**Mobile manipulator for machine tending**

**Who and why**
- Mid-sized factories carry parts between machines by hand, and have nobody to do it at night.
- They need a self-driving robot: a differential-drive base, a cabinet for its electronics and a six-axis collaborative arm on top.

**Volume and cost**
- 100 a year
- Build cost at most €30,000

**Size and mass**
- Footprint at most 1,150 × 800 mm, to pass between machines
- Top of the cabinet at most 950 mm above the floor
- At most 400 kg, for goods lifts

**Work**
- 10 kg at the tool flange; reach at least 1,600 mm from the arm's base axis
- Room on top for a 600 × 400 mm tray, loaded to 500 N
- Base rated for 600 kg on its deck, including all that stands there
- Travel at 1.2 m/s, over 5 mm steps and 3° ramps
- 48 V supply; 6 hours at an average of 500 W
- Two people change the battery in 15 minutes with hand tools

**Safety and surroundings**
- Dry indoor halls, with people walking close by on all sides
- The tool comes to rest within 0.3 m of a stop command
- Stops to IEC 60204-1, stop buttons to ISO 13850
- No cable outside the arm, where it could snag

**Must fit**
- Tools with an ISO 9409-1-50-4-M6 flange
- Existing charging stations: two contacts, one above the other, 34 mm apart, their middle 172 mm above the floor
- Existing position codes on the floor

**Maker**
- A sheet-metal and machining shop
- No single tool above €5,000
- Two fitters build each robot

**Design reasoning**

**What the brief asks in numbers**

- The payload alone puts 10 × 9.81 × 1.78 = 175 N m on the shoulder at full stretch. With the arm's own weight I estimate 440 N m.
- With 600 kg on the deck and 200 kg allowed for the base, a 3° ramp and 2% rolling drag ask 800 × 9.81 × 0.072 = 565 N.
- A shift takes 500 × 6 = 3,000 Wh.

**1. The arm stands at one end of the roof**

In the middle, its Ø236 foot would leave 500 − 118 = 382 mm on either side, too short for the tray. With its axis 372 mm ahead of the middle, 754 × 700 mm stays free. The price is tipping, so the 33 kg battery goes to the other end.

**2. Six wheels that stay on the floor**

- A rigid frame on two drive wheels and four casters loses grip on a 5 mm step. Sprung drive wheels keep it, but let the body sway as the arm moves.
- I hang each drive wheel and its rear caster on a rocker. The pivot is 150 mm behind the axle and 215 mm ahead of the caster's swivel, so the wheel takes about three fifths of the pivot's load. The front casters are fixed to the chassis.
- While parked, a self-locking ram stands on each rocker, so the body bears on the rear casters and not on the pivots alone. Two rams do this.
- Each 45 N m gearmotor drives a Ø200 wheel: 2 × 45 / 0.1 = 900 N against 565 N. At 860°/s the robot does 1.5 m/s.
- The rocker pin is Ø30 in 42CrMo4. With the deck load central, each pivot carries about 3 kN, 116 mm from the pin's root: 348 N m / 2,640 mm³ = 132 MPa.

**3. A steel base and cabinet**

The 400 kg limit leaves room for steel, and the cost aim picks it over welded aluminium.

- Chassis: 8 mm side members, cross members and deck on a 6 mm floor plate, all S235. Powder coating is enough in a dry hall.
- Four posts carry the cabinet close over the side members. They leave a 51 mm gap, through which two laser scanners in opposite corners look all round.
- A frame of 40 × 40 × 3 tube holds a 20 mm arm plate. The foot's bolts pass through the roof into it; the 790 N m at which J2's brake slips pulls 3.7 kN on one M10 of the Ø212 bolt circle.
- The roof is 8 mm aluminium. With 500 N midway between rails 380 mm apart, a strip only 100 mm wide would see 47.5 N m / 1,067 mm³ = 45 MPa.

**4. Six joints from three designs**

Each joint has a strain wave reducer with a crossed-roller bearing, a frameless motor, a pin brake, two encoders and its own drive board.

| Joint | Needs | Motor × ratio | Rated / peak | Brake slips at |
|---|---|---|---|---|
| J1 | 80 N m on the ramp | 5.5 × 120 | 450 / 800 N m | 92 N m |
| J2 | 440 N m | 5.5 × 120 | 450 / 800 N m | 790 N m |
| J3 | 170 N m | 2.8 × 100 | 200 / 430 N m | 310 N m |
| J4 to J6 | 23 N m | 0.8 × 100 | 50 / 105 N m | 70 N m |

- The needs are estimates; the ratings allow for losses in the reducer.
- J1 could have a smaller motor, but its bearing sees about 450 N m of tilt, and 790 N m as J2's brake slips. The hat-type reducer's bearing takes 850 N m, so J1 and J2 are one module but for J1's softer brake spring. The linings' friction must stay below 0.3 × 850 / 790 = 0.32, or the bearing be stronger.
- Sizes 40 and 32 share ball bearings, encoders, drive board and all of the brake but its spring. This serves the cost aim.

**5. Housings cast, links from tube**

- Milled from solid, the largest housing would start as a 210 × 188 × 212 mm block of 22.6 kg. At 600 housings a year in three sizes, sand casting in A356 saves that metal, and its patterns should suit the tool limit. Die casting does not.
- The links are drawn aluminium tubes, Ø136 × 3 and Ø118 × 3, bonded and pinned to their end pieces. At 440 N m the larger one sees 440,000 / 40,800 = 11 MPa: its diameter is there for stiffness.

**6. Cables run through the middle**

Every rotor shaft is hollow, with a cable tube that turns with the output. Two supply cores and a bus lead run from board to board with no common sheath, so they can twist. A notch in each board passes the neighbouring joint's plugs.

**7. A battery that unplugs itself**

The 51.2 V, 72 Ah pack holds 3,686 Wh, and a shift takes 81% of it. It stands on a tray with telescopic slides and mates with a floating socket. The rear hood wall slides off after four screws and unplugs its own lights and contact edge.

**8. Stopping**

- The controller holds tool and elbow to 1 m/s and stops on a 0.5 s ramp: 1 × 0.5 / 2 = 0.25 m.
- Buttons and contact edges brake, then cut power. A scanner's stop holds the arm under power and ends when the field is clear.

**Making**

- Chassis, rockers, hood, cabinet skins, brackets: laser-cut, bent or rolled where needed. The hood, end and side panels, the rims of the door's folds, the door frame, the floor hatch and its opening get 0.3 mm edge breaks; the door's open corners are filed by hand.
- Frame, arm and cable tubes: sawn.
- Foot, link fittings, motor cases, flanges, hubs, rotor shafts, pins, posts, rocker bosses: turned, then drilled or milled. Journals are ground.
- Joint housings and elbow: sand cast and milled.
- Roof: routed from plate.
- Joint caps: printed in PA12.
- Tyres: moulded onto the hubs in a two-part mould.
- Bought: reducers, motors, bearings, encoders, gearmotors, casters, rams, battery, scanners, floor-code camera, controllers.

**Assembly**

1. Weld and coat chassis, rockers, hood and cabinet.
2. Fit buffers, rams, rockers, wheels and casters.
3. Fit scanners, base electrics and battery, then the hood.
4. Bolt the cabinet onto its posts through holes in its top rails; fit and plug the roof.
5. Build and test each joint on the bench; mark the modules of J1 and J2.
6. Bolt down the foot and add joints and links outward, passing the plugs through each port. Each socket gets its rubber band after its screws, and each joint its cap after its plugs.
7. Calibrate; test stops, brakes and tipping.

The door opens onto the cabinet's electrics, and a floor hatch gives access to the fuse, the wheel drives and their two contactors.

**Check against the brief**

- Footprint: met, 1,024 × 724 mm over the contact edges against 1,150 × 800 mm, once the arm is folded inside that outline. In the pose drawn, its wrist overhangs the rear by about 220 mm. The controller lets the wheels turn only with the arm folded. That folded pose isn't in the model yet.
- Cabinet top: met, 863 mm over the roof plugs against 950 mm.
- Mass: 280 kg is an estimate without the ballast asked for below; to be weighed. The drawn steel suggests more, so the parts' weights must be summed before the ballast is chosen.
- Reach: met, 870 + 730 + 142 = 1,742 mm against 1,600 mm, before the flange's own length.
- 10 kg payload: to be tested. J2 has only 10 N m in hand, which a load centred 150 mm beyond the flange uses up: J2 needs a higher rating, or the arm less weight.
- Tray: met for room, 754 × 700 mm, and for 500 N, 45 MPa against a yield of 240 MPa.
- 600 kg on the deck: to be tested.
- Speed: met, 1.5 m/s against 1.2 m/s.
- Steps: to be tested. Ramps: met for pull, 900 N against 565 N, but not surely for swing. At the foot of a 3° ramp a rocker needs 2.1°, or 2.2° in reverse. Its underside stands 2.9 mm over the rubber buffers, whose edges lie 68 mm from the pivot, so it swings 2.4° before it meets them; 2 mm would free only 1.7°. Reversing takes 2.6 mm, and welding and the rubber's tolerance can use up the rest, so the buffers must be lower. The rams' gap of 8 mm, 169 mm behind the pivot, allows 2.7°.
- 48 V: met. Six hours: met at 500 W, until the pack has aged below 81% of its capacity and must be replaced; the average itself is to be tested.
- Battery change in 15 minutes: to be tested.
- Tool at rest within 0.3 m: 0.25 m plus the controller's reaction; to be tested.
- Stop standards: to be tested. The far side has two stop buttons and each end one. With these alone, whoever stands at the door would have to reach round a corner, so a fifth sits beside the door.
- Tool flange: met, four M6 on Ø50 with a Ø63 spigot. Charging contacts: met, 34 mm apart, their middle at 172 mm.
- Cables: met up to the tool flange; a tool's own short lead plugs into its side.
- Floor codes: to be tested with the bought camera.
- People close by: not shown; the scanners' fields have to be worked out to ISO 13855.
- Two fitters: to be tested; the cabinet needs a hoist.
- Cost: not costed; parts and hours have to be added up, and each pattern and mould quoted against €5,000. The shared joint parts, steel base, sand castings and laser-cut sheet serve it.

Risks that stay open:

- Stability relies on the controller slowing the arm. I estimate that the floor's force stays within 240 mm ahead of the axle and 170 mm to the side, with the casters at 340 and 250 mm; to be tested. On a power cut J2's brake can add 790 − 440 = 350 N m, which moves that force 350 / (290 × 9.81) = 0.12 m further for a moment, past the front and the side casters: standing safely through a power cut is missed. Ballast low in the base must keep it inside, and the linings' friction needs an upper limit: the 790 N m is for its least value, 0.3, and at 0.37 the ballast would need 290 × (170 + 188) / 250 − 290 = 125 kg. How much of the spare, 120 kg at most, it takes has to be worked out. The model below has neither the ballast nor that upper limit yet, and both hold up its release.
- If power fails at speed, the brake pins drop and the robot may slew by a few degrees; to be tested. J1 needs only 80 N m, and with J2's spring its brake would slip only at 790 N m. So it has a softer one, a fourth kind, of 55 N instead of 470 N: 790 × 55 / 470 = 92 N m. A weaker one would let the tool run on past the ramp's 0.25 m. Stretched over a front corner, where the controller counts on the tyres for only half as much, the robot can still slew; how much grip the ballast adds there has to be worked out. In J2 that spring would let the arm fall, so the two modules are marked, and J2's brake is tested against its motor's 5.5 N m, 660 N m at the output, before the arm goes on.
- The joints have no hard stops; the controller limits their travel. What the cables stand beyond it must be known before release.

design.py (build123d, millimetres) builds the pieces and their assembly, and ends with product, the parts list, where each made piece names the folder of its shop programs. Its other words: bodies: what moves as one, the first standing still; joins: how the copies of a body hold; joints: a tree, each at 0 in the pose drawn; stops: copies that meet at the end of a range; couples: gears, screws, belts and cables; rolls: how it runs on the floor; cables: drawn only; order: each copy with the way it comes from, and how far; show: about six seconds of the product at work; along: threaded on before the wire is fixed; bends: pressed aside as the other moves; carries: the load of its use; yearly: how many are made in a year; spec: the ratings, loads, sizes and flows of such a product; drives: what moves each axis; tools: tool points with their payload; tolerances: datums, sizes and fits that matter, by piece. Part 1 of 5:

FILE: design.py
"""Mobile manipulator: a six-axis collaborative arm on a cabinet and a differential-drive AGV base."""

import math
from dataclasses import dataclass

from build123d import *


# ---------------------------------------------------------------- sizes

# Metric screws
PITCH = {3: 0.5, 4: 0.7, 5: 0.8, 6: 1.0, 8: 1.25, 10: 1.5, 22: 1.5, 80: 2.0}
CLEAR = {3: 3.4, 4: 4.5, 5: 5.5, 6: 6.6, 8: 9.0, 10: 11.0}
HEAD = {3: 5.5, 4: 7.0, 5: 8.5, 6: 10.0, 8: 13.0, 10: 16.0}
KEY = {3: 2.5, 4: 3.0, 5: 4.0, 6: 5.0, 8: 6.0, 10: 8.0}
SUNK_HEAD, SUNK_BY = 2.24, 0.2  # ISO 10642 head over thread; depth of the head under the face

# Body
LENGTH, CORNER = 1000, 110
WIDTH = 700
SKIRT_Z, HOOD_Z, PLINTH_Z, SILL_Z, ROOF_Z = 65, 263, 314, 357, 862
EDGE_BREAK = 0.3  # on the cut edges of the large sheets that a hand meets

# Chassis
FLOOR_Z, FLOOR_T, PLATE_T, HOOD_T = 66, 6, 8, 2
BAY_Z, DECK_Z = FLOOR_Z + FLOOR_T, HOOD_Z - HOOD_T - PLATE_T
FRAME_X, MEMBER_Y = 470, 170
MEMBER_OUT = MEMBER_Y + PLATE_T / 2
MOTOR_SLOT = 52
LUG, LUG_T = 30, 6  # tapped M5, and welded on wherever a sheet or tube is too thin for a thread
LOOM_Y, LOOM_Z, CLIP_X = 200, 216, (-185, -110, 70)  # the cables that run along the side members
SIDE_WINDOW_X, WINDOW_Z, CROSS_WINDOW_Z = 215, 200, 170
SIDE_WINDOW, CROSS_WINDOW, TRIM_T, TRIM_LIP = (220, 60, 20), (260, 110, 25), 2, 5  # length, height, corner
SIDE_CUTOUTS = [(120, 90, 20, (-265, 185)), (180, 54, 20, (210, 120))]  # length, height, corner, middle; these and the deck's slots save weight
DECK_SLOT, DECK_SLOTS = (170, 26), [(x, y) for x in (-75, 175) for y in (-202, 202)]

# Wheels and rockers
WHEEL_D, WHEEL_W, HUB_D, HUB_CAP_D, ARCH_R = 200, 50, 148, 112, 106
CAP_T, CAP_GROOVE, CAP_CORD, CAP_HOOKS = 11, (3.5, 6.3, 54.25), 2, [(0, -45), (0, 45)]  # groove: from, to and radius of its root
AXLE_Z, WHEEL_Y, HUB_WEB, HUB_PILOT = WHEEL_D / 2, 295, 14, 2
CASTER_D, CASTER_X, CASTER_TRAIL = 90, 365, 25
CASTER_Y, CASTER_TOP, CASTER_PLATE_T, PAD_T, PAD_W = 275, 118, 4, 10, 100  # as far out as the casters can swivel inside the hood
CASTER_BOLTS = [(x, y) for x in (-30, 30) for y in (-35, 35)]
CROSS_X = (-64, 64, CASTER_X)
ROCKER_T, PIVOT_X, PIVOT_Z, ROCKER_UNDER, ROCKER_SWING = 12, -150, 130, 94.9, 2.5  # the drive wheel takes three fifths of the pivot's load
PIN_D, PIN_FLANGE_T, PIN_PCD, BUSH_D, BUSH_FLANGE_T, BOSS_D, BOSS_L, END_PLAY, PIN_CAP_T = 30, 12, 66, 34, 2, 48, 99, 0.3, 5
PIN_L, PIN_PILOT, PIN_THREAD = BOSS_L + 2 * (BUSH_FLANGE_T + END_PLAY), 7, 18
PIN_JOURNAL = PIN_D - 0.04  # e7, for ISO 4379 bushes, whose bores close as they are pressed in
BUFFER_H, BUFFER_SPOTS = 20, [(PIVOT_X + x, y) for y in (-CASTER_Y, CASTER_Y) for x in (-60, 60)]
GEAR_NOSE_D, GEAR_PCD, GEAR_OUT_D, WHEEL_PCD = 80, 100, 63, 46
GEAR_OUT_L = WHEEL_Y + HUB_PILOT - CASTER_Y + ROCKER_T / 2

# Rocker locks: while the vehicle is parked, a ram stands on each rocker's rear arm, so that the body bears on the rear casters and not on the pivots alone
RAM_X, RAM_SEAT, RAM_GAP, RAM_D, RAM_STROKE = -319, 160, 8, 16, 16  # the gap is what the rocker's swing needs
RAM_CASE, RAM_Z, RAM_MOTOR, RAM_MOTOR_Z = (50, 50, 70), 180, (36, 55), 48  # the case and its underside; the motor, and its height on the case
RAM_HOLES = [(y, z) for y in (-16, 16) for z in (13, 57)]
RAM_BRACKET_X, RAM_BRACKET_L, RAM_WINDOW = RAM_X - (RAM_CASE[0] + PLATE_T) / 2, 130, (30, 36, 12)

# Hood and what it carries
HOOD_PLAY, OUTRIGGER_X, OUTRIGGER_W, GUIDE_SLOT = 0.5, 185, 60, 6  # its two walls slide off lengthwise
END_X, LUG_Y = LENGTH / 2 - HOOD_T, WIDTH / 2 - HOOD_T - LUG / 2
LOW_LUGS, HIGH_LUGS = ([(x, s * LUG_Y) for s in (-1, 1)] for x in (OUTRIGGER_X, 30))  # slide onto the outriggers and under the hood's top
WALL_Z = (105, 235)
WALL_SCREWS = [(s * (MEMBER_OUT - PLATE_T + LUG / 2), z) for s in (-1, 1) for z in WALL_Z]  # in each end face
DOCK, DOCK_X, DOCK_NOSE, DOCK_EAR = (60, 24), 468, 12, 22  # the connector that each wall plugs into: its face, where that lies, the plug's nose and screws
DOCK_Y = {"Front": PLATE_T - MEMBER_OUT + DOCK[0] / 2, "Rear": -MEMBER_OUT - DOCK[0] / 2}
LIGHT_X, LIGHT_Y, LIGHT_Z, LIGHT_H, LENS_T = 338, 200, 112, 10, 6
EDGE_X, EDGE_H, EDGE_T = 118, 23, 12
EDGE_LEAD = (-220, SKIRT_Z + EDGE_H / 2)  # in the end face
RESISTOR_X, RESISTOR_Z, RESISTOR_HOLES = 275, 210, [(x, z) for x in (-96, 96) for z in (-20, 20)]
CHARGE_Z, CHARGE_PITCH, CHARGE_BAR = 172, 34, (120, 12)
CHARGE_WINDOW = (CHARGE_BAR[0] + 13, CHARGE_PITCH + CHARGE_BAR[1] + 13)
CHARGE_HOLES = [(-75, 0), (75, 0)]
ISOLATOR_Y, ISOLATOR_D, ISOLATOR_L, ISOLATOR_WINDOW = 316, 56, 50, 66  # on the chassis, behind a hole in the far wall
ISOLATOR_HOLES = [(x, y) for x in (-28, 28) for y in (-28, 28)]
CHARGE_SOCKET_Z, CHARGE_SOCKET_WINDOW = 125, 44  # for a charger plugged in by hand, under the isolator
PANEL_HOLE = 22.5  # IEC 60947-5-1 cut-out for 22 mm controls
SCANNER_X, SCANNER_Y, SCANNER_D, SCANNER_TOP = 418, 270, 58, 311
SCANNER_SHELF, BRACKET_T, BRACKET_W, BRACKET_LEG, BRACKET_SLOT = 209, 3, 60, 45, 4
BRACKET_REACH = SCANNER_Y - MEMBER_OUT + 32
SCANNER_HOLES, BRACKET_HOLES = [(-20, 0), (20, 0)], [(-18, 30), (18, 30)]
DOCK_Z = SCANNER_SHELF - BRACKET_HOLES[0][1]  # the connectors take the brackets' holes in the two free corners
COVER_L, COVER_W, COVER_H, COVER_T, COVER_RIM = 704, 470, PLINTH_Z - HOOD_Z - 1, 2, (14, 28)
COVER_SCREWS = [(x, y) for x in (-200, 50, 300) for y in (-219, 219)]
POST_D, POST_Y, POST_X, POST_BOLT, POST_THREAD = 52, 190, (-300, 390), 8, 20
POST_PILOT = (20, 6)
POSTS = [(x, y) for x in POST_X for y in (-POST_Y, POST_Y)]

# Equipment in the base: (length, width, height) and places on the floor plate
BATTERY, BATTERY_X, CLAMP_Z, CLAMP_T, BATTERY_PAD_T, EAR_T = (380, 294, 172), -270, 145, 8, 15, 3
CLAMP_Y, BATTERY_KEYS = MEMBER_OUT + LUG / 2, [(-100, 60), (100, 60)]  # the keys lie off centre: the wrong way round, the pack stands too high for its tunnel
SLIDE, SLIDE_Z, SLIDE_SCREWS = (392, 45, 12.7), 101, (-170, -30, 175)  # telescopic slides of the battery's tray
TRAY_T, TRAY_Z = 2, BAY_Z + 3
TRAY = (SLIDE[0], 2 * (MEMBER_OUT - PLATE_T - SLIDE[2]), 50)
PACK_PLUG, PACK_PLUG_Y, PACK_PLUG_Z, PACK_SCREW_Z = (35, 56, 24), 55, 195, 241  # the pack plugs itself in as the tray slides home
PACK_SCREWS, PACK_POLES = [(PACK_PLUG_Y + y, PACK_SCREW_Z) for y in (-22, 22)], [(PACK_PLUG_Y + y, PACK_PLUG_Z) for y in (14, -14)]
POLE_D, POLE_BACK = 8, TRIM_T + 37
WHEEL_DRIVE, WHEEL_DRIVE_AT = (110, 90, 42), [(150, -105), (150, 105)]
CAMERA, CAMERA_AT = (56, 56, 50), [(125, 0)]
CONTACTOR, CONTACTOR_AT = (50, 48, 62), [(290, 55), (290, -5), (415, -20)]  # two for the drives, one for the charging contacts
FUSE, FUSE_AT = (66, 32, 34), [(290, 120)]
BUS_BLOCK, BUS_BLOCK_AT = (70, 50, 45), [(290, -100)]
BASE_IO, BASE_IO_AT = (40, 70, 40), [(208, 0)]
HORN, HORN_AT = (50, 50, 35), [(415, 90)]

# Cabinet
SKIN_T, SKIN_R, JAMB, RING_T, RING_W, RING_GAP, BAND_SHEET, PLINTH_T, ROOF_T, ROOF_EDGE = 1.5, 1.5, 29, 5, 34, 75, 2, 2.5, 8, 5
OPENING_X = (-375, 251)
TOP_Z = ROOF_Z - ROOF_T
PANEL_Z, PANEL_H = SILL_Z + RING_T, TOP_Z - SILL_Z - 2 * RING_T
DOOR_GAP, DOOR_DEPTH, DOOR_LAP, DOOR_SWING, GASKET_T = 5, 22, 22, 110, 10
DOOR_X, DOOR_Z = sum(OPENING_X) / 2, PANEL_Z + PANEL_H / 2
DOOR_W, DOOR_H = OPENING_X[1] - OPENING_X[0] - 2 * DOOR_GAP, PANEL_H - 2 * DOOR_GAP
HINGE_X, HINGE_Y, HINGE_D = OPENING_X[0] + DOOR_GAP + 8.5, -WIDTH / 2 + 10, 6
HINGE_HOLE = HINGE_D + 0.3
HANDLE_X, HANDLE_Z, HANDLE = 173, 586, (40, 125)
LATCH_STUDS, LATCH_THROW, LATCH_GRIP = [(0, -72), (0, 72)], 9, 70
WIRE_STUD, WIRE_ANCHOR, EYE_T, EYE_L = (HINGE_X + 200 - DOOR_X, DOOR_Z - 520), (0, -250), 1.5, 16  # check wire of the door
BUTTON_X, BUTTON_Z = 345, 718
DOOR_STOP_X, DOOR_STOP_Z = 322, 790  # the stop button beside the door
RING_SCREWS = [(x * a, y * b) for x, y in ((478, 130), (410, 324)) for a in (-1, 1) for b in (-1, 1)]
TUBE, TUBE_T, TUBE_R, ACCESS_HOLE, KEY_WAY, UPRIGHT_X, ARM_PLATE_T, WEB_T = 40, 3, 4, 20, 16, (-350, 280, 435), 20, 3
RAIL_Z = SILL_Z - PLINTH_T - TUBE  # the underside of the bottom rails
POST_H = RAIL_Z - DECK_Z - PLATE_T
ROOF_LUGS = [(DOOR_X, s * (POST_Y - TUBE / 2 - LUG / 2)) for s in (-1, 1)]
ROOF_SCREWS = RING_SCREWS + ROOF_LUGS
RAIL_X = (UPRIGHT_X[0] - TUBE / 2, UPRIGHT_X[2] + TUBE / 2)
UPRIGHT_L, TIE_X = TOP_Z - TUBE - SILL_Z, (UPRIGHT_X[0], 365, UPRIGHT_X[2])
LOOM_AT, LOOM_HOLE = (-15, 90), 60
HATCH, HATCH_X, HATCH_T = (280, 270), 200, 2  # over fuse, contactors, bus block and wheel drives
HATCH_SCREWS = [(100, -152), (310, -152), (310, 152), (43, 30)]  # clear of the units on the rail
BACKPLATE_Z, BACKPLATE_H, BACKPLATE_T = 600, 380, 2
BACKPLATE_SCREWS = [(x + s * (TUBE + LUG) / 2, z) for x, s in zip(UPRIGHT_X, (1, -1)) for z in (-160, 160)]
CABLE_WAY, CABLE_WAY_AT = (400, 26, 12), (-20, -32)
CLINCH_HOLE = 5.4  # for an M4 self-clinching nut
ARM_CONTROLLER, ARM_CONTROLLER_AT = (235, 177, 47), (100, 85)
COMPUTER, COMPUTER_AT = (200, 150, 60), (-160, 85)
DIN_L, DIN_AT, DIN_SCREWS = 520, (-20, -110), [(-245, 0), (245, 0)]  # IEC 60715 rail 35 x 7.5
DIN_X = {"Breaker": 190, "Converter": 120, "Safety controller": 20, "I/O module": -70, "Router": -160, "Buffer module": -228}
FAN, FAN_T, GUARD_T, FAN_AT, FAN_HOLES = 92, 25, 1.6, [(-200, -150), (200, 60)], [(x, y) for x in (-41.25, 41.25) for y in (-41.25, 41.25)]
STOP_AT, ANTENNA_AT, RELEASE_AT = [(-255, 185), (255, 185)], [(-90, 185), (90, 185)], (0, 185)  # on the far side
END_STOP_Y, END_STOP_Z, CUP_D, CUP_DEPTH, CUP_T = -50, 770, 80, 18, 2  # one more stop button in each end; each mushroom stands 12 out of its cup, for a palm (ISO 13850)
CUP_HOLE = CUP_D + 0.5

# Arm
ARM_X, FOOT_D, FOOT_H, FOOT_RIM, FOOT_PCD, SCALLOP_R, SCALLOP_Z = 372, 236, 113, 16, 212, 22, 24
SCALLOP_PCD = FOOT_PCD - 19 + 2 * SCALLOP_R
DOWEL_D, DOWEL_HOLE, DOWEL_PCD, DOWEL_DEPTH, CABLE_HOLE, ARM_PLATE_HOLE = 8, 7.97, 220, 14, 60, 120
UPPER_ARM, FOREARM, UPPER_D, FORE_D, ARM_TUBE_T = 870, 730, 136, 118, 3
SHOULDER_NECK, ELBOW_NECK, WRIST_NECK, BOND_L, BOND_GAP = 80, 50, 50, 40, 0.2
ELBOW_BEND, ELBOW_LEAD, ELBOW_RUN, ELBOW_WALL = 82, 22, 120, 5
UPPER_RISE, FORE_FALL, WRIST_FALL, TOOL_TURN = 56.5, 52.2, 52, 52
TOOL_L, TOOL_BODY_D, TOOL_ROOM, TOOL_PORT_Z, TOOL_THREAD = 47, 100, 31.5, 24, 9
TOOL_PCD, TOOL_SPIGOT, TOOL_RECESS, TOOL_DOWEL = 50, (63, 6.5), (31.5, 6.2), (6, 6.2)  # ISO 9409-1-50-4-M6
TOOL_BOARD_D, TOOL_LEDGE_D, TOOL_LEDGE_Z, TOOL_BOARD_THREAD = 84, 69, 28.5, 7.5  # the tool board lies on a ledge in the flange
TOOL_BOARD_PCD, TOOL_BOARD_ANGLES = 76, (45, 135, 235, 305)  # uneven, so that it fits one way only
TURN_GAP, BAND_T, RIM_W, RIM_L, SEAL_W, LEDGE = 1, 2, 9, 14, 5, 3

# Inside the joints
STOCK, CORE_PRINT, SLIP, REGISTER, CABLE_TUBE_T = 2, 40, 0.04, 0.01, 1.5  # SLIP and REGISTER: play a side of the links' sockets, and of what centres a rotor
GUSSET_ANGLE, GUSSET_R = 25, 12  # where a housing's ring runs out into the wall of the port
BEARING_W, PRELOAD_H, REAR_T, REAR_PILOT, GEAR_PILOT, FLAT = 7, 2, 9, 2, 3, 1
BEARING_LIP, BEARING_PROUD, RETAINER_T, COLLAR = 2, 0.1, 1.5, 2  # the front bearing stands on a lip and proud of its seat, so that the retainer grips it; the rotor stops on a collar
REAR_ANGLES = (25, 125, 235, 335)  # uneven, so that the rear plate fits one way only
TAIL_W, TAIL_PRESS, LOCK_L, LOCK_NUT = 4, 0.005, 13, 6  # bearing and seal at the cable tube's tail, and their interference a side; the locking bush at its front
TUBE_PLAY = 0.02  # the cable tube is ground under its size: it slides through its tail bearing by hand, and floats there
TUBE_CORD, TUBE_GROOVE, TUBE_GLAND = 1.5, 3, 2  # O-ring at the cable tube's front, the length of its groove, and how much of that lies in the flexspline
STAR_Z, STAR_T, STAR_LOBES, PIN_Z, PIN_STROKE, SOLENOID_GAP, SOLENOID_L, SOLENOID_EAR = 3.2, 3.6, 6, 5, 5, 10, 15, 10
BRAKE_PIN_D, LINING_T, CLIP_SEAT = 6, 1.7, 2
SPRING_Z = STAR_Z + STAR_T + LINING_T
MOTOR_RING_T, CODE_RING_T, READ_GAP = 6, 4, 1
TIER_2, BOARD_T, NOTCH_W, NOTCH_DEPTH = 10, 1.6, 16, 9
HEAT_POST_D, HEAT_POST_GRIP, HEAT_PAD_T, HEAT_POSTS = 16, 15, 2, [(-19, -39), (19, -39)]  # under the large board's power stage
KEY_D, KEY_L, KEY_HOLE, KEY_Z, KEY_PROUD, KEY_SLOT = 4, 12, 3.98, 4, 4, 7  # the pins that clock links, flanges and motor cases

# Cables: outside diameters
HEAVY_D, CORE_D, MOTOR_D = 8, 5, 12  # single cores of 16 and 6 mm2; wheel motor cable 4 x 4 mm2 with brake pair
BUS_D, PAIR_D, SIGNAL_D, THIN_D = 3, 2, 4, 3

# Connectors of the drive boards: length, depth, height of the socket, height at which the lead enters the angled plug
CONNECTORS = {"XT90": (21, 10.5, 14, 22), "XT30": (10.4, 5.4, 7, 13), "MR60": (21, 8.4, 10, 14), "MR30": (12, 5.4, 7, 10),
              "PH8": (18, 4.5, 6, 8), "PH7": (16, 4.5, 6, 8), "PH4": (10, 4.5, 6, 8), "PH2": (6, 4.5, 6, 8)}
PINS = {"XT90": (2, 10.9, 6.2), "XT30": (2, 5, 1.8), "MR60": (3, 6.4, 3.3), "MR30": (3, 3.5, 1.8)}  # count, pitch, hole
# On each board, by its diameter: connector, x, y, and the angle of the side from which its lead comes
SOCKETS = {
    120: {"port power": ("XT90", 37, 8, 0), "port bus": ("PH4", 40, -10, 0), "tube power": ("XT90", 10, 28, -90), "tube bus": ("PH4", -8, 21, -90),
          "motor": ("MR60", 0, -42, -90), "brake": ("PH2", -46, -7, 180), "encoder": ("PH7", -46, 6, 180)},
    92: {"port power": ("XT30", 25, 7, 0), "port bus": ("PH4", 29, -5, 0), "tube power": ("XT30", 6, 19, -90), "tube bus": ("PH4", -6, 15, -90),
         "motor": ("MR30", 0, -31, -90), "brake": ("PH2", -32, -7, 180), "encoder": ("PH7", -32, 6, 180)},
    TOOL_BOARD_D: {"bus": ("PH4", 27, 0, 180), "tool": ("PH8", 0, -21, -90)},
}


@dataclass(frozen=True)
class Joint:
    """One size of joint. Z runs along its axis to the output and X through the side port; the origin is where they cross."""

    size: int  # of the strain wave gear
    ratio: int
    r: float  # housing: radius, wall, and the distances to its three faces
    wall: float
    nose: float
    tail: float
    port: float
    cap: float
    socket_r: float  # socket in the port, and its radial screws (count, thread, length)
    socket_h: float
    port_screws: tuple
    gear_l: float  # reducer: length, flange, body, cup and output ring
    flange_d: float
    flange_t: float
    gear_d: float
    cup_d: float
    out_d: float
    gear_pcd: float
    gear_screws: tuple
    out_pcd: float
    out_screws: tuple
    web: float  # output flange
    out_rim: float
    case_d: float  # motor case, and the housing's ring that carries it
    case_t: float
    ring_t: float
    stator_d: float  # motor: outside, air gap, stack and end turns
    gap_d: float
    stack: float
    turns: float
    journal: float  # rotor shaft, its bearings and the cable tube
    bearing_d: float
    shaft_bore: float
    tail_d: float
    clip: tuple  # DIN 471 circlip: groove diameter, thickness
    snap: tuple  # snap ring SW ahead of the front bearing: groove diameter, thickness, section
    tube_d: float
    lock: tuple  # locking bush: outside, across the nut's flats
    board_d: float
    board_hole: float
    notch: tuple  # in the board toward the port, depth and width: the neighbour's plugs pass it with their leads on
    star_d: float
    spring_h: float  # the brake's spring as fitted
    core_d: float  # of the two supply cores that leave through its tube, and of its motor leads
    lead_d: float
    blend: float  # between barrel and port

    r_in = property(lambda j: j.r - j.wall)
    port_r = property(lambda j: j.r - BAND_T)
    rim_r = property(lambda j: j.r - RIM_W)
    seal_r = property(lambda j: math.floor(j.r_in + 1))
    out_z = property(lambda j: j.nose + TURN_GAP)
    gear_z = property(lambda j: j.out_z - j.gear_l)
    seat_z = property(lambda j: j.gear_z - j.case_t)
    pilot_r = property(lambda j: j.cup_d / 2 + 5)
    wall_z = property(lambda j: j.gear_z - GEAR_PILOT - BEARING_LIP - BEARING_W)
    bearing_z = property(lambda j: j.wall_z + BEARING_LIP + BEARING_PROUD)
    retainer_pcd = property(lambda j: j.bearing_d + 7)
    rotor_seat = property(lambda j: j.journal + 3)
    iron_z = property(lambda j: j.wall_z - 1 - j.turns)
    rim_z = property(lambda j: j.iron_z - j.stack - j.turns - 3)
    rear_z = property(lambda j: j.rim_z - REAR_T)
    rear_r = property(lambda j: max(j.case_d, j.board_d) / 2)
    rear_pcd = property(lambda j: (j.case_d + j.stator_d) / 2)
    lead_hole = property(lambda j: round(2.25 * j.lead_d + 2.2))
    lead_r = property(lambda j: j.stator_d / 2 - j.lead_hole / 2 - 1.5)
    post_pcd = property(lambda j: j.board_d - 10)
    motor_ring_z = property(lambda j: SPRING_Z + j.spring_h)
    tier_1 = property(lambda j: round(j.motor_ring_z + MOTOR_RING_T + READ_GAP))
    heat_post_l = property(lambda j: j.tier_1 + TIER_2)
    board_z = property(lambda j: j.rear_z - j.tier_1 - BOARD_T - TIER_2)
    ground_d = property(lambda j: j.tube_d - TUBE_PLAY)
    groove_d = property(lambda j: j.tube_d - 0.5)
    tube_z = property(lambda j: j.rear_z - j.tier_1 - BOARD_T - READ_GAP - CODE_RING_T)
    end_r = property(lambda j: j.journal / 2 - 1)
    code_d = property(lambda j: j.journal + 22)
    lining_d = property(lambda j: j.star_d - 2 * PIN_STROKE - 1)
    wave_l = property(lambda j: round(j.size * 0.5))
    solenoid_x = property(lambda j: -j.star_d / 2 - SOLENOID_GAP)


J40 = Joint(size=40, ratio=120, r=94, wall=5, nose=110, tail=102, port=116, cap=12, socket_r=85, socket_h=18, port_screws=(12, 6, 16),
            gear_l=66, flange_d=175, flange_t=16, gear_d=146, cup_d=102, out_d=124, gear_pcd=158, gear_screws=(12, 6, 40), out_pcd=100, out_screws=(12, 8, 25),
            web=10, out_rim=17, case_d=128, case_t=8, ring_t=18, stator_d=115, gap_d=72, stack=40, turns=7, journal=40, bearing_d=52, shaft_bore=28, tail_d=32,
            clip=(37.5, 1.75), snap=(38.5, 1.5, 2.3), tube_d=25, lock=(35, 36), board_d=120, board_hole=26, notch=(14, 28), star_d=64, spring_h=6.5, core_d=CORE_D, lead_d=3, blend=5)
J32 = Joint(size=32, ratio=100, r=74, wall=4.5, nose=86, tail=84, port=94, cap=12, socket_r=66, socket_h=16, port_screws=(10, 5, 16),
            gear_l=57, flange_d=138, flange_t=12, gear_d=113, cup_d=82, out_d=82, gear_pcd=125, gear_screws=(12, 6, 30), out_pcd=60, out_screws=(8, 8, 20),
            web=8, out_rim=17, case_d=108, case_t=7, ring_t=14, stator_d=94, gap_d=60, stack=26, turns=6, journal=40, bearing_d=52, shaft_bore=28, tail_d=32,
            clip=(37.5, 1.75), snap=(38.5, 1.5, 2.3), tube_d=25, lock=(35, 36), board_d=120, board_hole=26, notch=(14, 28), star_d=64, spring_h=2.5, core_d=4, lead_d=3, blend=5)
J20 = Joint(size=20, ratio=100, r=57, wall=4, nose=68, tail=66, port=73, cap=10, socket_r=50, socket_h=13, port_screws=(8, 4, 12),
            gear_l=38, flange_d=93, flange_t=7, gear_d=72, cup_d=51, out_d=51, gear_pcd=82, gear_screws=(8, 5, 20), out_pcd=36, out_screws=(8, 5, 16),
            web=7, out_rim=13, case_d=72, case_t=5, ring_t=11, stator_d=60, gap_d=38, stack=20, turns=5, journal=25, bearing_d=37, shaft_bore=17, tail_d=21,
            clip=(23.9, 1.2), snap=(24, 1.2, 1.5), tube_d=15, lock=(23, 24), board_d=92, board_hole=14, notch=(NOTCH_DEPTH, NOTCH_W), star_d=42, spring_h=2.5, core_d=2.5, lead_d=1.7, blend=4)

UPPER_TUBE_L = UPPER_ARM - J40.port - SHOULDER_NECK - J32.port - ELBOW_NECK
FORE_TUBE_L = FOREARM - ELBOW_RUN - J20.port - WRIST_NECK
ELBOW_DEPTH = ELBOW_LEAD + ELBOW_BEND

# ---------------------------------------------------------------- features

X, Y, Z = Vector(1, 0, 0), Vector(0, 1, 0), Vector(0, 0, 1)
UP, DOWN, CUT = (Align.CENTER, Align.CENTER, Align.MIN), (Align.CENTER, Align.CENTER, Align.MAX), Mode.SUBTRACT


def frame(origin, z, x=None):
    """A place with its Z, and if given its X, along these directions."""
    return Plane(origin, x or (Y if abs(Vector(z).X) > 0.9 else X), z).location


def circle_of(pcd, count, start=0.0):
    turns = [math.radians(start + 360 * k / count) for k in range(count)]
    return [(pcd / 2 * math.cos(a), pcd / 2 * math.sin(a)) for a in turns]


def on_top(z, spots):
    """Mouths of holes in a face that looks up; a mouth's Z points out of the work."""
    return [Pos(x, y, z) for x, y in spots]


def underneath(z, spots):
    return [frame((x, y, z), -Z) for x, y in spots]


def all_round(r, z, count):
    return [frame((x, y, z), (x, y, 0), Z) for x, y in circle_of(2 * r, count, 180 / count)]


def moved(spots, x, y):
    return [(a + x, b + y) for a, b in spots]


def outline(*corners, plane=Plane.XY):
    """A closed sketch through corners (x, y), (x, y, chamfer) or (x, y, 0, radius)."""
    with BuildSketch(plane) as shape:
        Polygon(*[c[:2] for c in corners], align=None)
        for c in corners:
            if len(c) > 2:
                corner = shape.vertices().sort_by_distance((*c[:2], 0))[0]
                fillet(corner, c[3]) if len(c) > 3 else chamfer(corner, c[2])
    return shape.sketch


def section(*corners):
    """Half the section of a round piece, as (radius, z)."""
    return outline(*corners, plane=Plane.XZ)


def rounded(length, width, r, at=(0, 0), plane=Plane.XY):
    with BuildSketch(plane) as shape, Locations(at):
        RectangleRounded(length, width, r)
    return shape.sketch


def body_plan(inset=0.0, z=0.0):
    return rounded(LENGTH - 2 * inset, WIDTH - 2 * inset, CORNER - inset, plane=Plane.XY.offset(z))


def rod(d, z0, z1, spots=((0, 0),), mode=Mode.ADD):
    with Locations(*on_top(min(z0, z1), spots)):
        Cylinder(d / 2, abs(z1 - z0), align=UP, mode=mode)


def block(x0, x1, y0, y1, z0, z1, mode=Mode.ADD):
    with Locations(((x0 + x1) / 2, (y0 + y1) / 2, (z0 + z1) / 2)):
        Box(abs(x1 - x0), abs(y1 - y0), abs(z1 - z0), mode=mode)


def drill(mouths, d, depth):
    with Locations(*mouths):
        Cylinder(d / 2, depth, align=DOWN, mode=CUT)


def tap_blind(mouths, m, depth):
    """The thread, and the tap drill's hole three pitches deeper."""
    drill(mouths, m, depth)
    drill(mouths, round(m - PITCH[m], 1), depth + 3 * PITCH[m])


def countersink(mouths, m, depth):
    drill(mouths, CLEAR[m], depth)
    r, small = SUNK_HEAD * m / 2 + SUNK_BY + 0.2, m / 2
    with Locations(*mouths), Locations((0, 0, 0.2)):
        Cone(small, r, r - small, align=DOWN, mode=CUT)


def break_edges(sheet, t):
    """Chamfers each cut on both sides of the sheet: all square edges, but for those through its thickness and round screw holes."""
    normals = {}
    for side in sheet.faces():
        for edge in side.edges():
            normals.setdefault(edge, []).append(side.normal_at(edge @ 0.5))
    square = [edge for edge, pair in normals.items() if pair[0].dot(pair[-1]) < 0.5]
    chamfer([edge for edge in square if not (edge.radius < CLEAR[10] / 2 if edge.is_closed else math.isclose(edge.length, t))], EDGE_BREAK)


def ear_holes(unit):
    """The two fixing holes of a boxed unit."""
    return [(-unit[0] / 2 - 7, 0), (unit[0] / 2 + 7, 0)]


def corner_holes(unit):
    return [(x, y) for x, _ in ear_holes(unit) for y in (-unit[1] / 2 + 15, unit[1] / 2 - 15)]


# ---------------------------------------------------------------- chassis and running gear but for the wheels

FLOOR_UNITS = {"Wheel drive": (WHEEL_DRIVE, WHEEL_DRIVE_AT), "Code camera": (CAMERA, CAMERA_AT), "Contactor": (CONTACTOR, CONTACTOR_AT),
               "Main fuse": (FUSE, FUSE_AT), "Bus block": (BUS_BLOCK, BUS_BLOCK_AT), "Base I/O module": (BASE_IO, BASE_IO_AT), "Horn": (HORN, HORN_AT)}


def both_ends(spots):
    return [(end * x, end * y) for end in (1, -1) for x, y in spots]


def make_lug():
    with BuildPart() as lug:
        extrude(rounded(LUG, LUG, 2), LUG_T)
        drill(on_top(LUG_T, [(0, 0)]), 5, LUG_T)
    return lug.part


def make_floor_plate():
    """Its ends and outriggers carry the hood's walls, and back the contact edges."""
    inset = 2 * (HOOD_T + HOOD_PLAY)
    with BuildPart() as plate:
        with BuildSketch():
            RectangleRounded(LENGTH - inset, 2 * MEMBER_OUT, 3)
            with Locations((OUTRIGGER_X, 0), (-OUTRIGGER_X, 0)):
                RectangleRounded(OUTRIGGER_W, WIDTH - inset, 3)
            with Locations((PIVOT_X, 0)):
                RectangleRounded(154, 2 * CASTER_Y + 30, 12)  # wings for the buffers
            for x, y in both_ends(LOW_LUGS):  # open slots that guide the walls
                mouth = math.copysign(OUTRIGGER_W / 2, x)
                SlotCenterPoint((x + mouth, y), (x - mouth / 10, y), GUIDE_SLOT, mode=CUT)
                with Locations((x + mouth, y)):
                    RegularPolygon(GUIDE_SLOT + 1, 4, mode=CUT)
            with Locations((0, MEMBER_Y), (0, -MEMBER_Y)):
                RectangleRounded(2 * MOTOR_SLOT, 240, 10, mode=CUT)
            with Locations((BATTERY_X, 0)):
                RectangleRounded(BATTERY[0] - 80, BATTERY[1] - 54, 15, mode=CUT)  # the battery's tray covers it
            with Locations(*CAMERA_AT, *HORN_AT):
                Circle(20, mode=CUT)
        extrude(amount=FLOOR_T)
        break_edges(plate, FLOOR_T)
        drill(on_top(FLOOR_T, BUFFER_SPOTS), 6, FLOOR_T)
        drill(on_top(FLOOR_T, [(0, 0)] + [h for unit, spots in FLOOR_UNITS.values() for at in spots for h in moved(ear_holes(unit), *at)]), 5, FLOOR_T)
        chamfer([edge for edge in plate.edges().group_by(Axis.Z)[0] if edge.is_closed and edge.radius < CLEAR[6]], EDGE_BREAK)  # the threads are countersunk from below
    return plate.part


def make_side_member():
    """Drawn with X along the vehicle and Y as the height over the floor; both sides take the same."""
    with BuildPart() as plate:
        with BuildSketch():
            with Locations((0, (BAY_Z + DECK_Z) / 2)):
                Rectangle(2 * FRAME_X, DECK_Z - BAY_Z)
            with Locations(*[(0, z) for z in WALL_Z]):
                Rectangle(2 * (END_X - LUG_T), LUG - 6)  # tabs for the walls' lugs
            with Locations((0, AXLE_Z - 20)):
                RectangleRounded(2 * MOTOR_SLOT, 150, 15, mode=CUT)
            with Locations((SIDE_WINDOW_X, WINDOW_Z)):
                RectangleRounded(*SIDE_WINDOW, mode=CUT)
            with Locations((0, WINDOW_Z + 10)):
                RectangleRounded(70, 36, 15, mode=CUT)
            for length, height, r, at in SIDE_CUTOUTS:
                with Locations(at):
                    RectangleRounded(length, height, r, mode=CUT)
            with Locations((PIVOT_X, PIVOT_Z)):
                Circle(PIN_D / 2 + 0.2, mode=CUT)
        extrude(amount=PLATE_T / 2, both=True)
        drill(on_top(PLATE_T / 2, moved(circle_of(PIN_PCD, 4, 45), PIVOT_X, PIVOT_Z)), 8, PLATE_T)
        drill(on_top(PLATE_T / 2, [(s * SCANNER_X + x, SCANNER_SHELF - down) for s in (-1, 1) for x, down in BRACKET_HOLES]), 6, PLATE_T)
        drill(on_top(PLATE_T / 2, [(BATTERY_X + x, SLIDE_Z) for x in SLIDE_SCREWS]), CLEAR[5], PLATE_T)
    return plate.part


def make_cross_member():
    with BuildPart() as plate:
        with BuildSketch():
            with Locations((0, (BAY_Z + DECK_Z) / 2)):
                Rectangle(2 * MEMBER_Y - PLATE_T, DECK_Z - BAY_Z)
            with Locations((0, CROSS_WINDOW_Z)):
                RectangleRounded(*CROSS_WINDOW, mode=CUT)
        extrude(amount=PLATE_T / 2, both=True)
        drill(on_top(PLATE_T / 2, PACK_SCREWS + [(-y, z) for y, z in PACK_SCREWS]), CLEAR[6], PLATE_T)  # for the battery's socket, whichever way round the plate stands
    return plate.part


def make_deck():
    with BuildPart() as plate:
        with BuildSketch():
            RectangleRounded(2 * FRAME_X, COVER_W, 35)
            with Locations((BATTERY_X, 0)):
                RectangleRounded(BATTERY[0] - 40, BATTERY[1] - 14, 15, mode=CUT)
            RectangleRounded(100, 200, 15, mode=CUT)  # over the battery's socket
            with Locations((SIDE_WINDOW_X - 3, 0)):
                RectangleRounded(276, 300, 15, mode=CUT)
            with Locations((FRAME_X - 55, 30)):
                RectangleRounded(84, 190, 15, mode=CUT)
            with Locations(*DECK_SLOTS):
                SlotOverall(*DECK_SLOT, mode=CUT)
        extrude(amount=PLATE_T)
        drill(on_top(PLATE_T, POSTS), POST_PILOT[0] + 0.4, PLATE_T)
        drill(on_top(PLATE_T, COVER_SCREWS), 5, PLATE_T)
    return plate.part


def caster_pad(inward):
    """The caster's axis is the origin, and +Y points outward."""
    with BuildPart() as pad:
        extrude(rounded(PAD_W, inward + PAD_W / 2, 6, (0, (PAD_W / 2 - inward) / 2)), PAD_T)
        drill(on_top(PAD_T, CASTER_BOLTS), 8, PAD_T)
    return pad.part


def make_fixed_pad():
    return caster_pad(CASTER_Y - MEMBER_OUT)


def make_rocker_pad():
    return caster_pad(PAD_W / 2)


def make_caster_gusset():
    high = DECK_Z - CASTER_TOP - PAD_T
    with BuildPart() as plate:
        extrude(outline((0, 0, 8), (140, 0), (140, 20, 0, 10), (55, high), (0, high, 8)), PLATE_T / 2, both=True)
    return plate.part


def make_rocker():
    """Carries a gearmotor ahead of the pivot, and behind it a caster and the level seat of its lock."""
    pad_z = CASTER_TOP + PAD_T
    with BuildPart() as rocker:
        with BuildSketch():
            add(outline((0, AXLE_Z - 62), (0, AXLE_Z + 62), (PIVOT_X, PIVOT_Z + 45, 0, 100), (RAM_X + RAM_D, RAM_SEAT), (RAM_X - RAM_D, RAM_SEAT),
                        (-CASTER_X - 45, pad_z + 28, 0, 10), (-CASTER_X - 45, pad_z), (-CASTER_X + 56, pad_z, 0, 5), (PIVOT_X - 78, ROCKER_UNDER, 0, 10), (PIVOT_X + 88, ROCKER_UNDER, 0, 10), (-44, AXLE_Z - 44)))
            with Locations((0, AXLE_Z)):
                Circle(64)
                Circle(GEAR_NOSE_D / 2 + 0.2, mode=CUT)
            with Locations((PIVOT_X, PIVOT_Z)):
                Circle(BOSS_D / 2 + 0.2, mode=CUT)
        extrude(amount=ROCKER_T / 2, both=True)
        break_edges(rocker, ROCKER_T)
        drill(on_top(ROCKER_T / 2, moved(circle_of(GEAR_PCD, 6), 0, AXLE_Z)), CLEAR[6], ROCKER_T)
    return rocker.part


def make_lock_bracket():
    """Drawn with X outward from the side member and Y as the height; it is welded to side member and deck."""
    foot = RAM_Z - 2
    with BuildPart() as plate:
        extrude(outline((0, foot), (RAM_BRACKET_L, foot, 0, 6), (RAM_BRACKET_L, DECK_Z, 0, 6), (0, DECK_Z, 8)), PLATE_T / 2, both=True)
        extrude(rounded(*RAM_WINDOW, (LOOM_Y - MEMBER_OUT, LOOM_Z)), PLATE_T / 2, both=True, mode=CUT)
        drill(on_top(PLATE_T / 2, moved(RAM_HOLES, CASTER_Y - MEMBER_OUT, RAM_Z)), CLEAR[6], PLATE_T)
    return plate.part


def rocker_boss_section(stock=0):
    bore = BUSH_D / 2 - stock
    return section((bore, 0, 0.5 + stock), (BOSS_D / 2, 0, 1), (BOSS_D / 2, BOSS_L, 1), (bore, BOSS_L, 0.5 + stock))


def make_rocker_boss():
    with BuildPart() as boss:
        revolve(rocker_boss_section(), Axis.Z)
    return boss.part


def rocker_pin_section(stock=0):
    r, journal, top = PIN_D / 2, PIN_JOURNAL / 2 + stock, PIN_FLANGE_T + PIN_L
    return section((0, -PIN_PILOT), (r, -PIN_PILOT, 1), (r, 0), (42, 0, 0.5), (42, PIN_FLANGE_T, 0.5), (journal, PIN_FLANGE_T, 0, 0.8 - 2 * stock), (journal, top, 1 + stock), (0, top))


def make_rocker_pin():
    with BuildPart() as pin:
        revolve(rocker_pin_section(), Axis.Z)
        drill(on_top(PIN_FLANGE_T, circle_of(PIN_PCD, 4, 45)), CLEAR[8], PIN_FLANGE_T)
        tap_blind(on_top(PIN_FLANGE_T + PIN_L, [(0, 0)]), 10, PIN_THREAD)
    return pin.part


def make_pin_cap():
    with BuildPart() as cap:
        rod(44, 0, PIN_CAP_T)
        rod(CLEAR[10], 0, PIN_CAP_T, mode=CUT)
    return cap.part


def wheel_hub_section():
    r, cap, pilot = HUB_D / 2, HUB_CAP_D / 2, GEAR_OUT_D / 2 + SLIP
    return section((12, HUB_PILOT), (pilot, HUB_PILOT), (pilot, 0, 0.5), (r, 0, 0.5), (r, WHEEL_W, 0.5), (cap, WHEEL_W, 1), (cap, WHEEL_W - 2 - CAP_T),
                   (cap - 2, WHEEL_W - 2 - CAP_T), (cap - 2, HUB_WEB, 0, 3), (12, HUB_WEB))


def make_wheel_hub():
    with BuildPart() as hub:
        revolve(wheel_hub_section(), Axis.Z)
        drill(on_top(HUB_WEB, circle_of(WHEEL_PCD, 6)), CLEAR[8], HUB_WEB)
    return hub.part


def make_tyre():
    """Hard rubber, cured onto the hub."""
    r, half = WHEEL_D / 2, WHEEL_W / 2
    with BuildPart() as tyre:
        revolve(section((HUB_D / 2, 1), (r - 0.5, 2, 0, 5), (r, half), (r - 0.5, WHEEL_W - 2, 0, 5), (HUB_D / 2, WHEEL_W - 1)), Axis.Z)
    return tyre.part


def hub_cap_section():
    r = HUB_CAP_D / 2 - 0.15
    return section((r - 5, 0), (r, 0, 0.5), (r, CAP_T, 1.5), (0, CAP_T), (0, CAP_T - 3), (r - 5, CAP_T - 3, 0, 1))


def make_hub_cap():
    """A greased O-ring holds it in the hub, and two hooks pull it out to reach the wheel's screws."""
    start, end, root = CAP_GROOVE
    with BuildPart() as cap:
        revolve(hub_cap_section(), Axis.Z)
        revolve(section((root, start), (HUB_CAP_D, start), (HUB_CAP_D, end), (root, end)), Axis.Z, mode=CUT)
        drill(on_top(CAP_T, CAP_HOOKS), 4, 3)
    return cap.part


def make_battery_tray():
    with BuildPart() as pan:
        tray(*TRAY, TRAY_T, TRAY_T)
        drill([frame((x, s * TRAY[1] / 2, SLIDE_Z - TRAY_Z), s * Y) for x in SLIDE_SCREWS for s in (-1, 1)], CLEAR[5], TRAY_T)
    return pan.part


def make_isolator_plate():
    """The switch's axis is the origin."""
    foot, half = BAY_Z - WINDOW_Z, 40
    with BuildPart() as plate:
        extrude(outline((-25, foot), (25, foot), (half, -half, 0, 10), (half, half, 0, 6), (-half, half, 0, 6), (-half, -half, 0, 10)), LUG_T)
        drill(on_top(LUG_T, [(0, 0)]), ISOLATOR_D + 1, LUG_T)
        drill(on_top(LUG_T, [(0, CHARGE_SOCKET_Z - WINDOW_Z)]), PANEL_HOLE, LUG_T)
        drill(on_top(LUG_T, ISOLATOR_HOLES), 5, LUG_T)
    return plate.part


def make_battery_clamp():
    """Closes the battery's tunnel at the rear, and keeps the pack in its socket."""
    with BuildPart() as bar:
        extrude(rounded(40, 2 * CLAMP_Y + 26, 6), CLAMP_T)
        drill(on_top(CLAMP_T, [(0, -CLAMP_Y), (0, CLAMP_Y)]), CLEAR[6], CLAMP_T)
    return bar.part


def make_battery_pad():
    with BuildPart() as pad:
        extrude(rounded(36, 260, 4), BATTERY_PAD_T)
    return pad.part


def make_scanner_bracket():
    """The shelf's top is z = 0 and the leg lies on the side member at y = 0; the slots set the scanner level."""
    t, reach = BRACKET_T, SCANNER_Y - MEMBER_OUT
    with BuildPart() as bracket:
        extrude(outline((0, 0, 0, 2 * t), (0, -BRACKET_LEG), (t, -BRACKET_LEG), (t, -t, 0, t), (BRACKET_REACH, -t), (BRACKET_REACH, 0), plane=Plane.YZ), BRACKET_W / 2, both=True)
        drill(on_top(0, moved(SCANNER_HOLES, 0, reach)), CLEAR[5], t)
        with BuildSketch(Plane.XZ):
            with Locations(*[(x, -down) for x, down in BRACKET_HOLES]):
                SlotCenterToCenter(BRACKET_SLOT, CLEAR[6], rotation=90)
        extrude(amount=t, both=True, mode=CUT)
    return bracket.part


# ---------------------------------------------------------------- hood


def half_wall(t, z0, z1, start=0):
    """Half of the body's outline, from x = start round the end."""
    extrude(body_plan(0, z0), z1 - z0)
    extrude(body_plan(t, z0), z1 - z0, mode=CUT)
    block(-LENGTH, start, -WIDTH, WIDTH, z0, z1, CUT)


def end_holes(end):
    """In the end face of a wall, as (y, z) and diameter: its own screws, those of its plug, and the contact edge's lead."""
    return [(at, CLEAR[6]) for at in WALL_SCREWS] + [((DOCK_Y[end], DOCK_Z + s * DOCK_EAR), CLEAR[4]) for s in (-1, 1)] + [(EDGE_LEAD, 6)]


def hood_wall(end):
    half_wall(HOOD_T, SKIRT_Z, HOOD_Z, HOOD_PLAY)
    drill([frame((0, WIDTH, AXLE_Z), Y)], 2 * ARCH_R, 2 * WIDTH)
    for s in (-1, 1):
        block(LIGHT_X, LENGTH, s * LIGHT_Y, s * WIDTH, LIGHT_Z - LIGHT_H / 2 - BOND_GAP, LIGHT_Z + LIGHT_H / 2 + BOND_GAP, CUT)
    for at, d in end_holes(end):
        drill([frame((LENGTH / 2, *at), X)], d, HOOD_T)


def make_front_hood_wall():
    with BuildPart() as wall:
        hood_wall("Front")
        drill([frame((RESISTOR_X + x, -WIDTH / 2, RESISTOR_Z + z), -Y) for x, z in RESISTOR_HOLES], CLEAR[3], HOOD_T)
        drill([frame((LENGTH / 2, y, CHARGE_Z + z), X) for y, z in CHARGE_HOLES], CLEAR[4], HOOD_T)
        drill([frame((OUTRIGGER_X, WIDTH / 2, WINDOW_Z), Y)], ISOLATOR_WINDOW, HOOD_T)
        drill([frame((OUTRIGGER_X, WIDTH / 2, CHARGE_SOCKET_Z), Y)], CHARGE_SOCKET_WINDOW, HOOD_T)
        extrude(rounded(*CHARGE_WINDOW, 4, (0, CHARGE_Z), Plane.YZ.offset(LENGTH / 2)), -HOOD_T, mode=CUT)
        break_edges(wall, HOOD_T)
    return wall.part


def make_rear_hood_wall():
    with BuildPart() as wall:
        hood_wall("Rear")
        break_edges(wall, HOOD_T)
    return wall.part


def cover_opening(t):
    extrude(rounded(COVER_L - 2 * COVER_RIM[0], COVER_W - 2 * COVER_RIM[1], 10), t, mode=CUT)
    drill(on_top(t, POSTS[:2]), POST_D + 4, t)
    drill(on_top(t, COVER_SCREWS), CLEAR[5], t)


def make_hood_top():
    with BuildPart() as top:
        extrude(body_plan(HOOD_T + HOOD_PLAY), HOOD_T)
        cover_opening(HOOD_T)
        drill(on_top(HOOD_T, POSTS[2:]), POST_D + 2, HOOD_T)
        drill(on_top(HOOD_T, [(SCANNER_X, SCANNER_Y), (-SCANNER_X, -SCANNER_Y)]), SCANNER_D + 4, HOOD_T)
        break_edges(top, HOOD_T)
    return top.part


def corner_strip(outer, inner, short):
    """A strip that follows one corner of the body, between two insets."""
    extrude(body_plan(outer), LIGHT_H / 2, both=True)
    extrude(body_plan(inner), LIGHT_H / 2, both=True, mode=CUT)
    block(LIGHT_X + short, LENGTH, LIGHT_Y + short, WIDTH, -LIGHT_H, LIGHT_H, Mode.INTERSECT)


def make_light_lens():
    with BuildPart() as lens:
        corner_strip(-0.5, LENS_T, 0.3)
    return lens.part


def tray(length, width, depth, t, r):
    """A sheet on z = 0 with four flanges bent up; the corners are open."""
    for across, along, plane in ((width, length, Plane.YZ), (length, width, Plane.XZ)):
        a = across / 2
        extrude(outline((-a, depth), (-a, 0, 0, r + t), (a, 0, 0, r + t), (a, depth), (a - t, depth), (a - t, t, 0, r), (t - a, t, 0, r), (t - a, depth), plane=plane),
                along / 2 - r - t, both=True)


def make_gap_cover():
    with BuildPart() as cover:
        tray(COVER_L, COVER_W, COVER_H, COVER_T, COVER_T)
        cover_opening(COVER_T)
    return cover.part


def post_section():
    pilot, deep = POST_PILOT[0] / 2, POST_PILOT[1]
    return section((0, -deep), (pilot, -deep, 1), (pilot, 0), (POST_D / 2, 0, 1), (POST_D / 2, POST_H, 1), (0, POST_H))


def make_post():
    """Stands with its pilot in the deck, and is welded there from below."""
    with BuildPart() as post:
        revolve(post_section(), Axis.Z)
        tap_blind(on_top(POST_H, [(0, 0)]), POST_BOLT, POST_THREAD)
    return post.part


# ---------------------------------------------------------------- cabinet


def make_plinth_plate():
    with BuildPart() as plate:
        extrude(body_plan(BAND_SHEET), PLINTH_T)
        extrude(rounded(*HATCH, 15, (HATCH_X, 0)), PLINTH_T, mode=CUT)
        break_edges(plate, PLINTH_T)
        drill(on_top(PLINTH_T, RING_SCREWS + HATCH_SCREWS + [WIRE_ANCHOR]), CLEAR[6], PLINTH_T)
        drill(on_top(PLINTH_T, POSTS), ACCESS_HOLE, PLINTH_T)
        drill(on_top(PLINTH_T, [LOOM_AT]), LOOM_HOLE, PLINTH_T)
    return plate.part

def make_floor_hatch():
    with BuildPart() as lid:
        extrude(rounded(HATCH[0] + 44, HATCH[1] + 56, 12, (HATCH_X - 10, 0)), HATCH_T)
        break_edges(lid, HATCH_T)
        drill(on_top(HATCH_T, HATCH_SCREWS), CLEAR[6], HATCH_T)
    return lid.part


def make_plinth_band():
    with BuildPart() as band:
        half_wall(BAND_SHEET, 0, SILL_Z - PLINTH_Z)
        break_edges(band, BAND_SHEET)
    return band.part


def square_tube(x0, x1):
    extrude(rounded(TUBE, TUBE, TUBE_R, plane=Plane.YZ.offset(x0)), x1 - x0)
    extrude(rounded(TUBE - 2 * TUBE_T, TUBE - 2 * TUBE_T, TUBE_R - TUBE_T, plane=Plane.YZ.offset(x0)), x1 - x0, mode=CUT)


def make_bottom_rail():
    with BuildPart() as rail:
        square_tube(*RAIL_X)
        drill(on_top(TUBE / 2, [(x, 0) for x in POST_X]), ACCESS_HOLE, TUBE_T)
        drill(on_top(TUBE / 2, [(x, 0) for x in POST_X]), CLEAR[POST_BOLT], TUBE)
    return rail.part


def make_top_rail():
    """A long key reaches the post bolts through its holes."""
    with BuildPart() as rail:
        square_tube(*RAIL_X)
        drill(on_top(TUBE / 2, [(x, 0) for x in POST_X]), KEY_WAY, TUBE)
    return rail.part


def make_cross_tube():
    with BuildPart() as tube:
        square_tube(TUBE / 2 - POST_Y, POST_Y - TUBE / 2)
    return tube.part


def make_upright():
    with BuildPart() as tube:
        square_tube(0, UPRIGHT_L)
    return tube.part


def make_column_web():
    with BuildPart() as web:
        extrude(rounded(UPRIGHT_X[2] - UPRIGHT_X[1], UPRIGHT_L - 30, 6), WEB_T)
    return web.part


FOOT_BOLTS, FOOT_DOWELS = circle_of(FOOT_PCD, 4), circle_of(DOWEL_PCD, 2, 45)


def make_arm_plate():
    """Its top is z = 0 and the arm's axis is the origin."""
    back, front, side, nose = -FOOT_D / 2 - 10, RAIL_X[1] - ARM_X, POST_Y - TUBE / 2, LENGTH / 2 - ARM_X - 5
    with BuildPart() as plate:
        extrude(outline((back, -side), (front, -side), (front, -118), (front + 4, -118), (front + 4, -RING_GAP + 8, 0, 3), (nose, -RING_GAP + 20, 0, 10),
                        (nose, RING_GAP - 20, 0, 10), (front + 4, RING_GAP - 8, 0, 3), (front + 4, 118), (front, 118), (front, side), (back, side)), -ARM_PLATE_T)
        drill(on_top(0, [(0, 0)]), ARM_PLATE_HOLE, ARM_PLATE_T)
        drill(on_top(0, FOOT_BOLTS), 10, ARM_PLATE_T)
        drill(on_top(0, FOOT_DOWELS), DOWEL_HOLE, ARM_PLATE_T)
    return plate.part


def make_shell_ring():
    """Holds the panels in shape, at their top and bottom; the gap passes the arm plate."""
    with BuildPart() as ring:
        extrude(body_plan(), RING_T)
        extrude(body_plan(RING_W), RING_T, mode=CUT)
        block(0, LENGTH, -RING_GAP, RING_GAP, 0, RING_T, CUT)
        break_edges(ring, RING_T)
        drill(on_top(RING_T, RING_SCREWS), 5, RING_T)
        drill(on_top(RING_T, [(HINGE_X, HINGE_Y)]), 5, RING_T)
    return ring.part


def end_panel(start):
    """From the jamb at x = start round the end to the other jamb."""
    t, r, x, y = SKIN_T, SKIN_R, LENGTH / 2, WIDTH / 2
    half = [(start + t, y - JAMB), (start, y - JAMB), (start, y, 0, r + t), (x, y, 0, CORNER)]
    inner = [(x - t, y - t, 0, CORNER - t), (start + t, y - t, 0, r)]
    flip = lambda corners: [(c[0], -c[1], *c[2:]) for c in reversed(corners)]
    extrude(outline(*half, *flip(half), *flip(inner), *inner), PANEL_H, dir=Z)


def make_front_panel():
    with BuildPart() as panel:
        end_panel(OPENING_X[1])
        drill([frame((BUTTON_X, -WIDTH / 2, BUTTON_Z - PANEL_Z), -Y)], PANEL_HOLE, SKIN_T)
        drill([frame((DOOR_STOP_X, -WIDTH / 2, DOOR_STOP_Z - PANEL_Z), -Y)], CUP_HOLE, SKIN_T)
        drill([frame((LENGTH / 2, END_STOP_Y, END_STOP_Z - PANEL_Z), X)], CUP_HOLE, SKIN_T)
        break_edges(panel, SKIN_T)
    return panel.part


def make_rear_panel():
    with BuildPart() as panel:
        end_panel(-OPENING_X[0])
        drill([frame((LENGTH / 2, -END_STOP_Y, END_STOP_Z - PANEL_Z), X)], CUP_HOLE, SKIN_T)
        break_edges(panel, SKIN_T)
    return panel.part
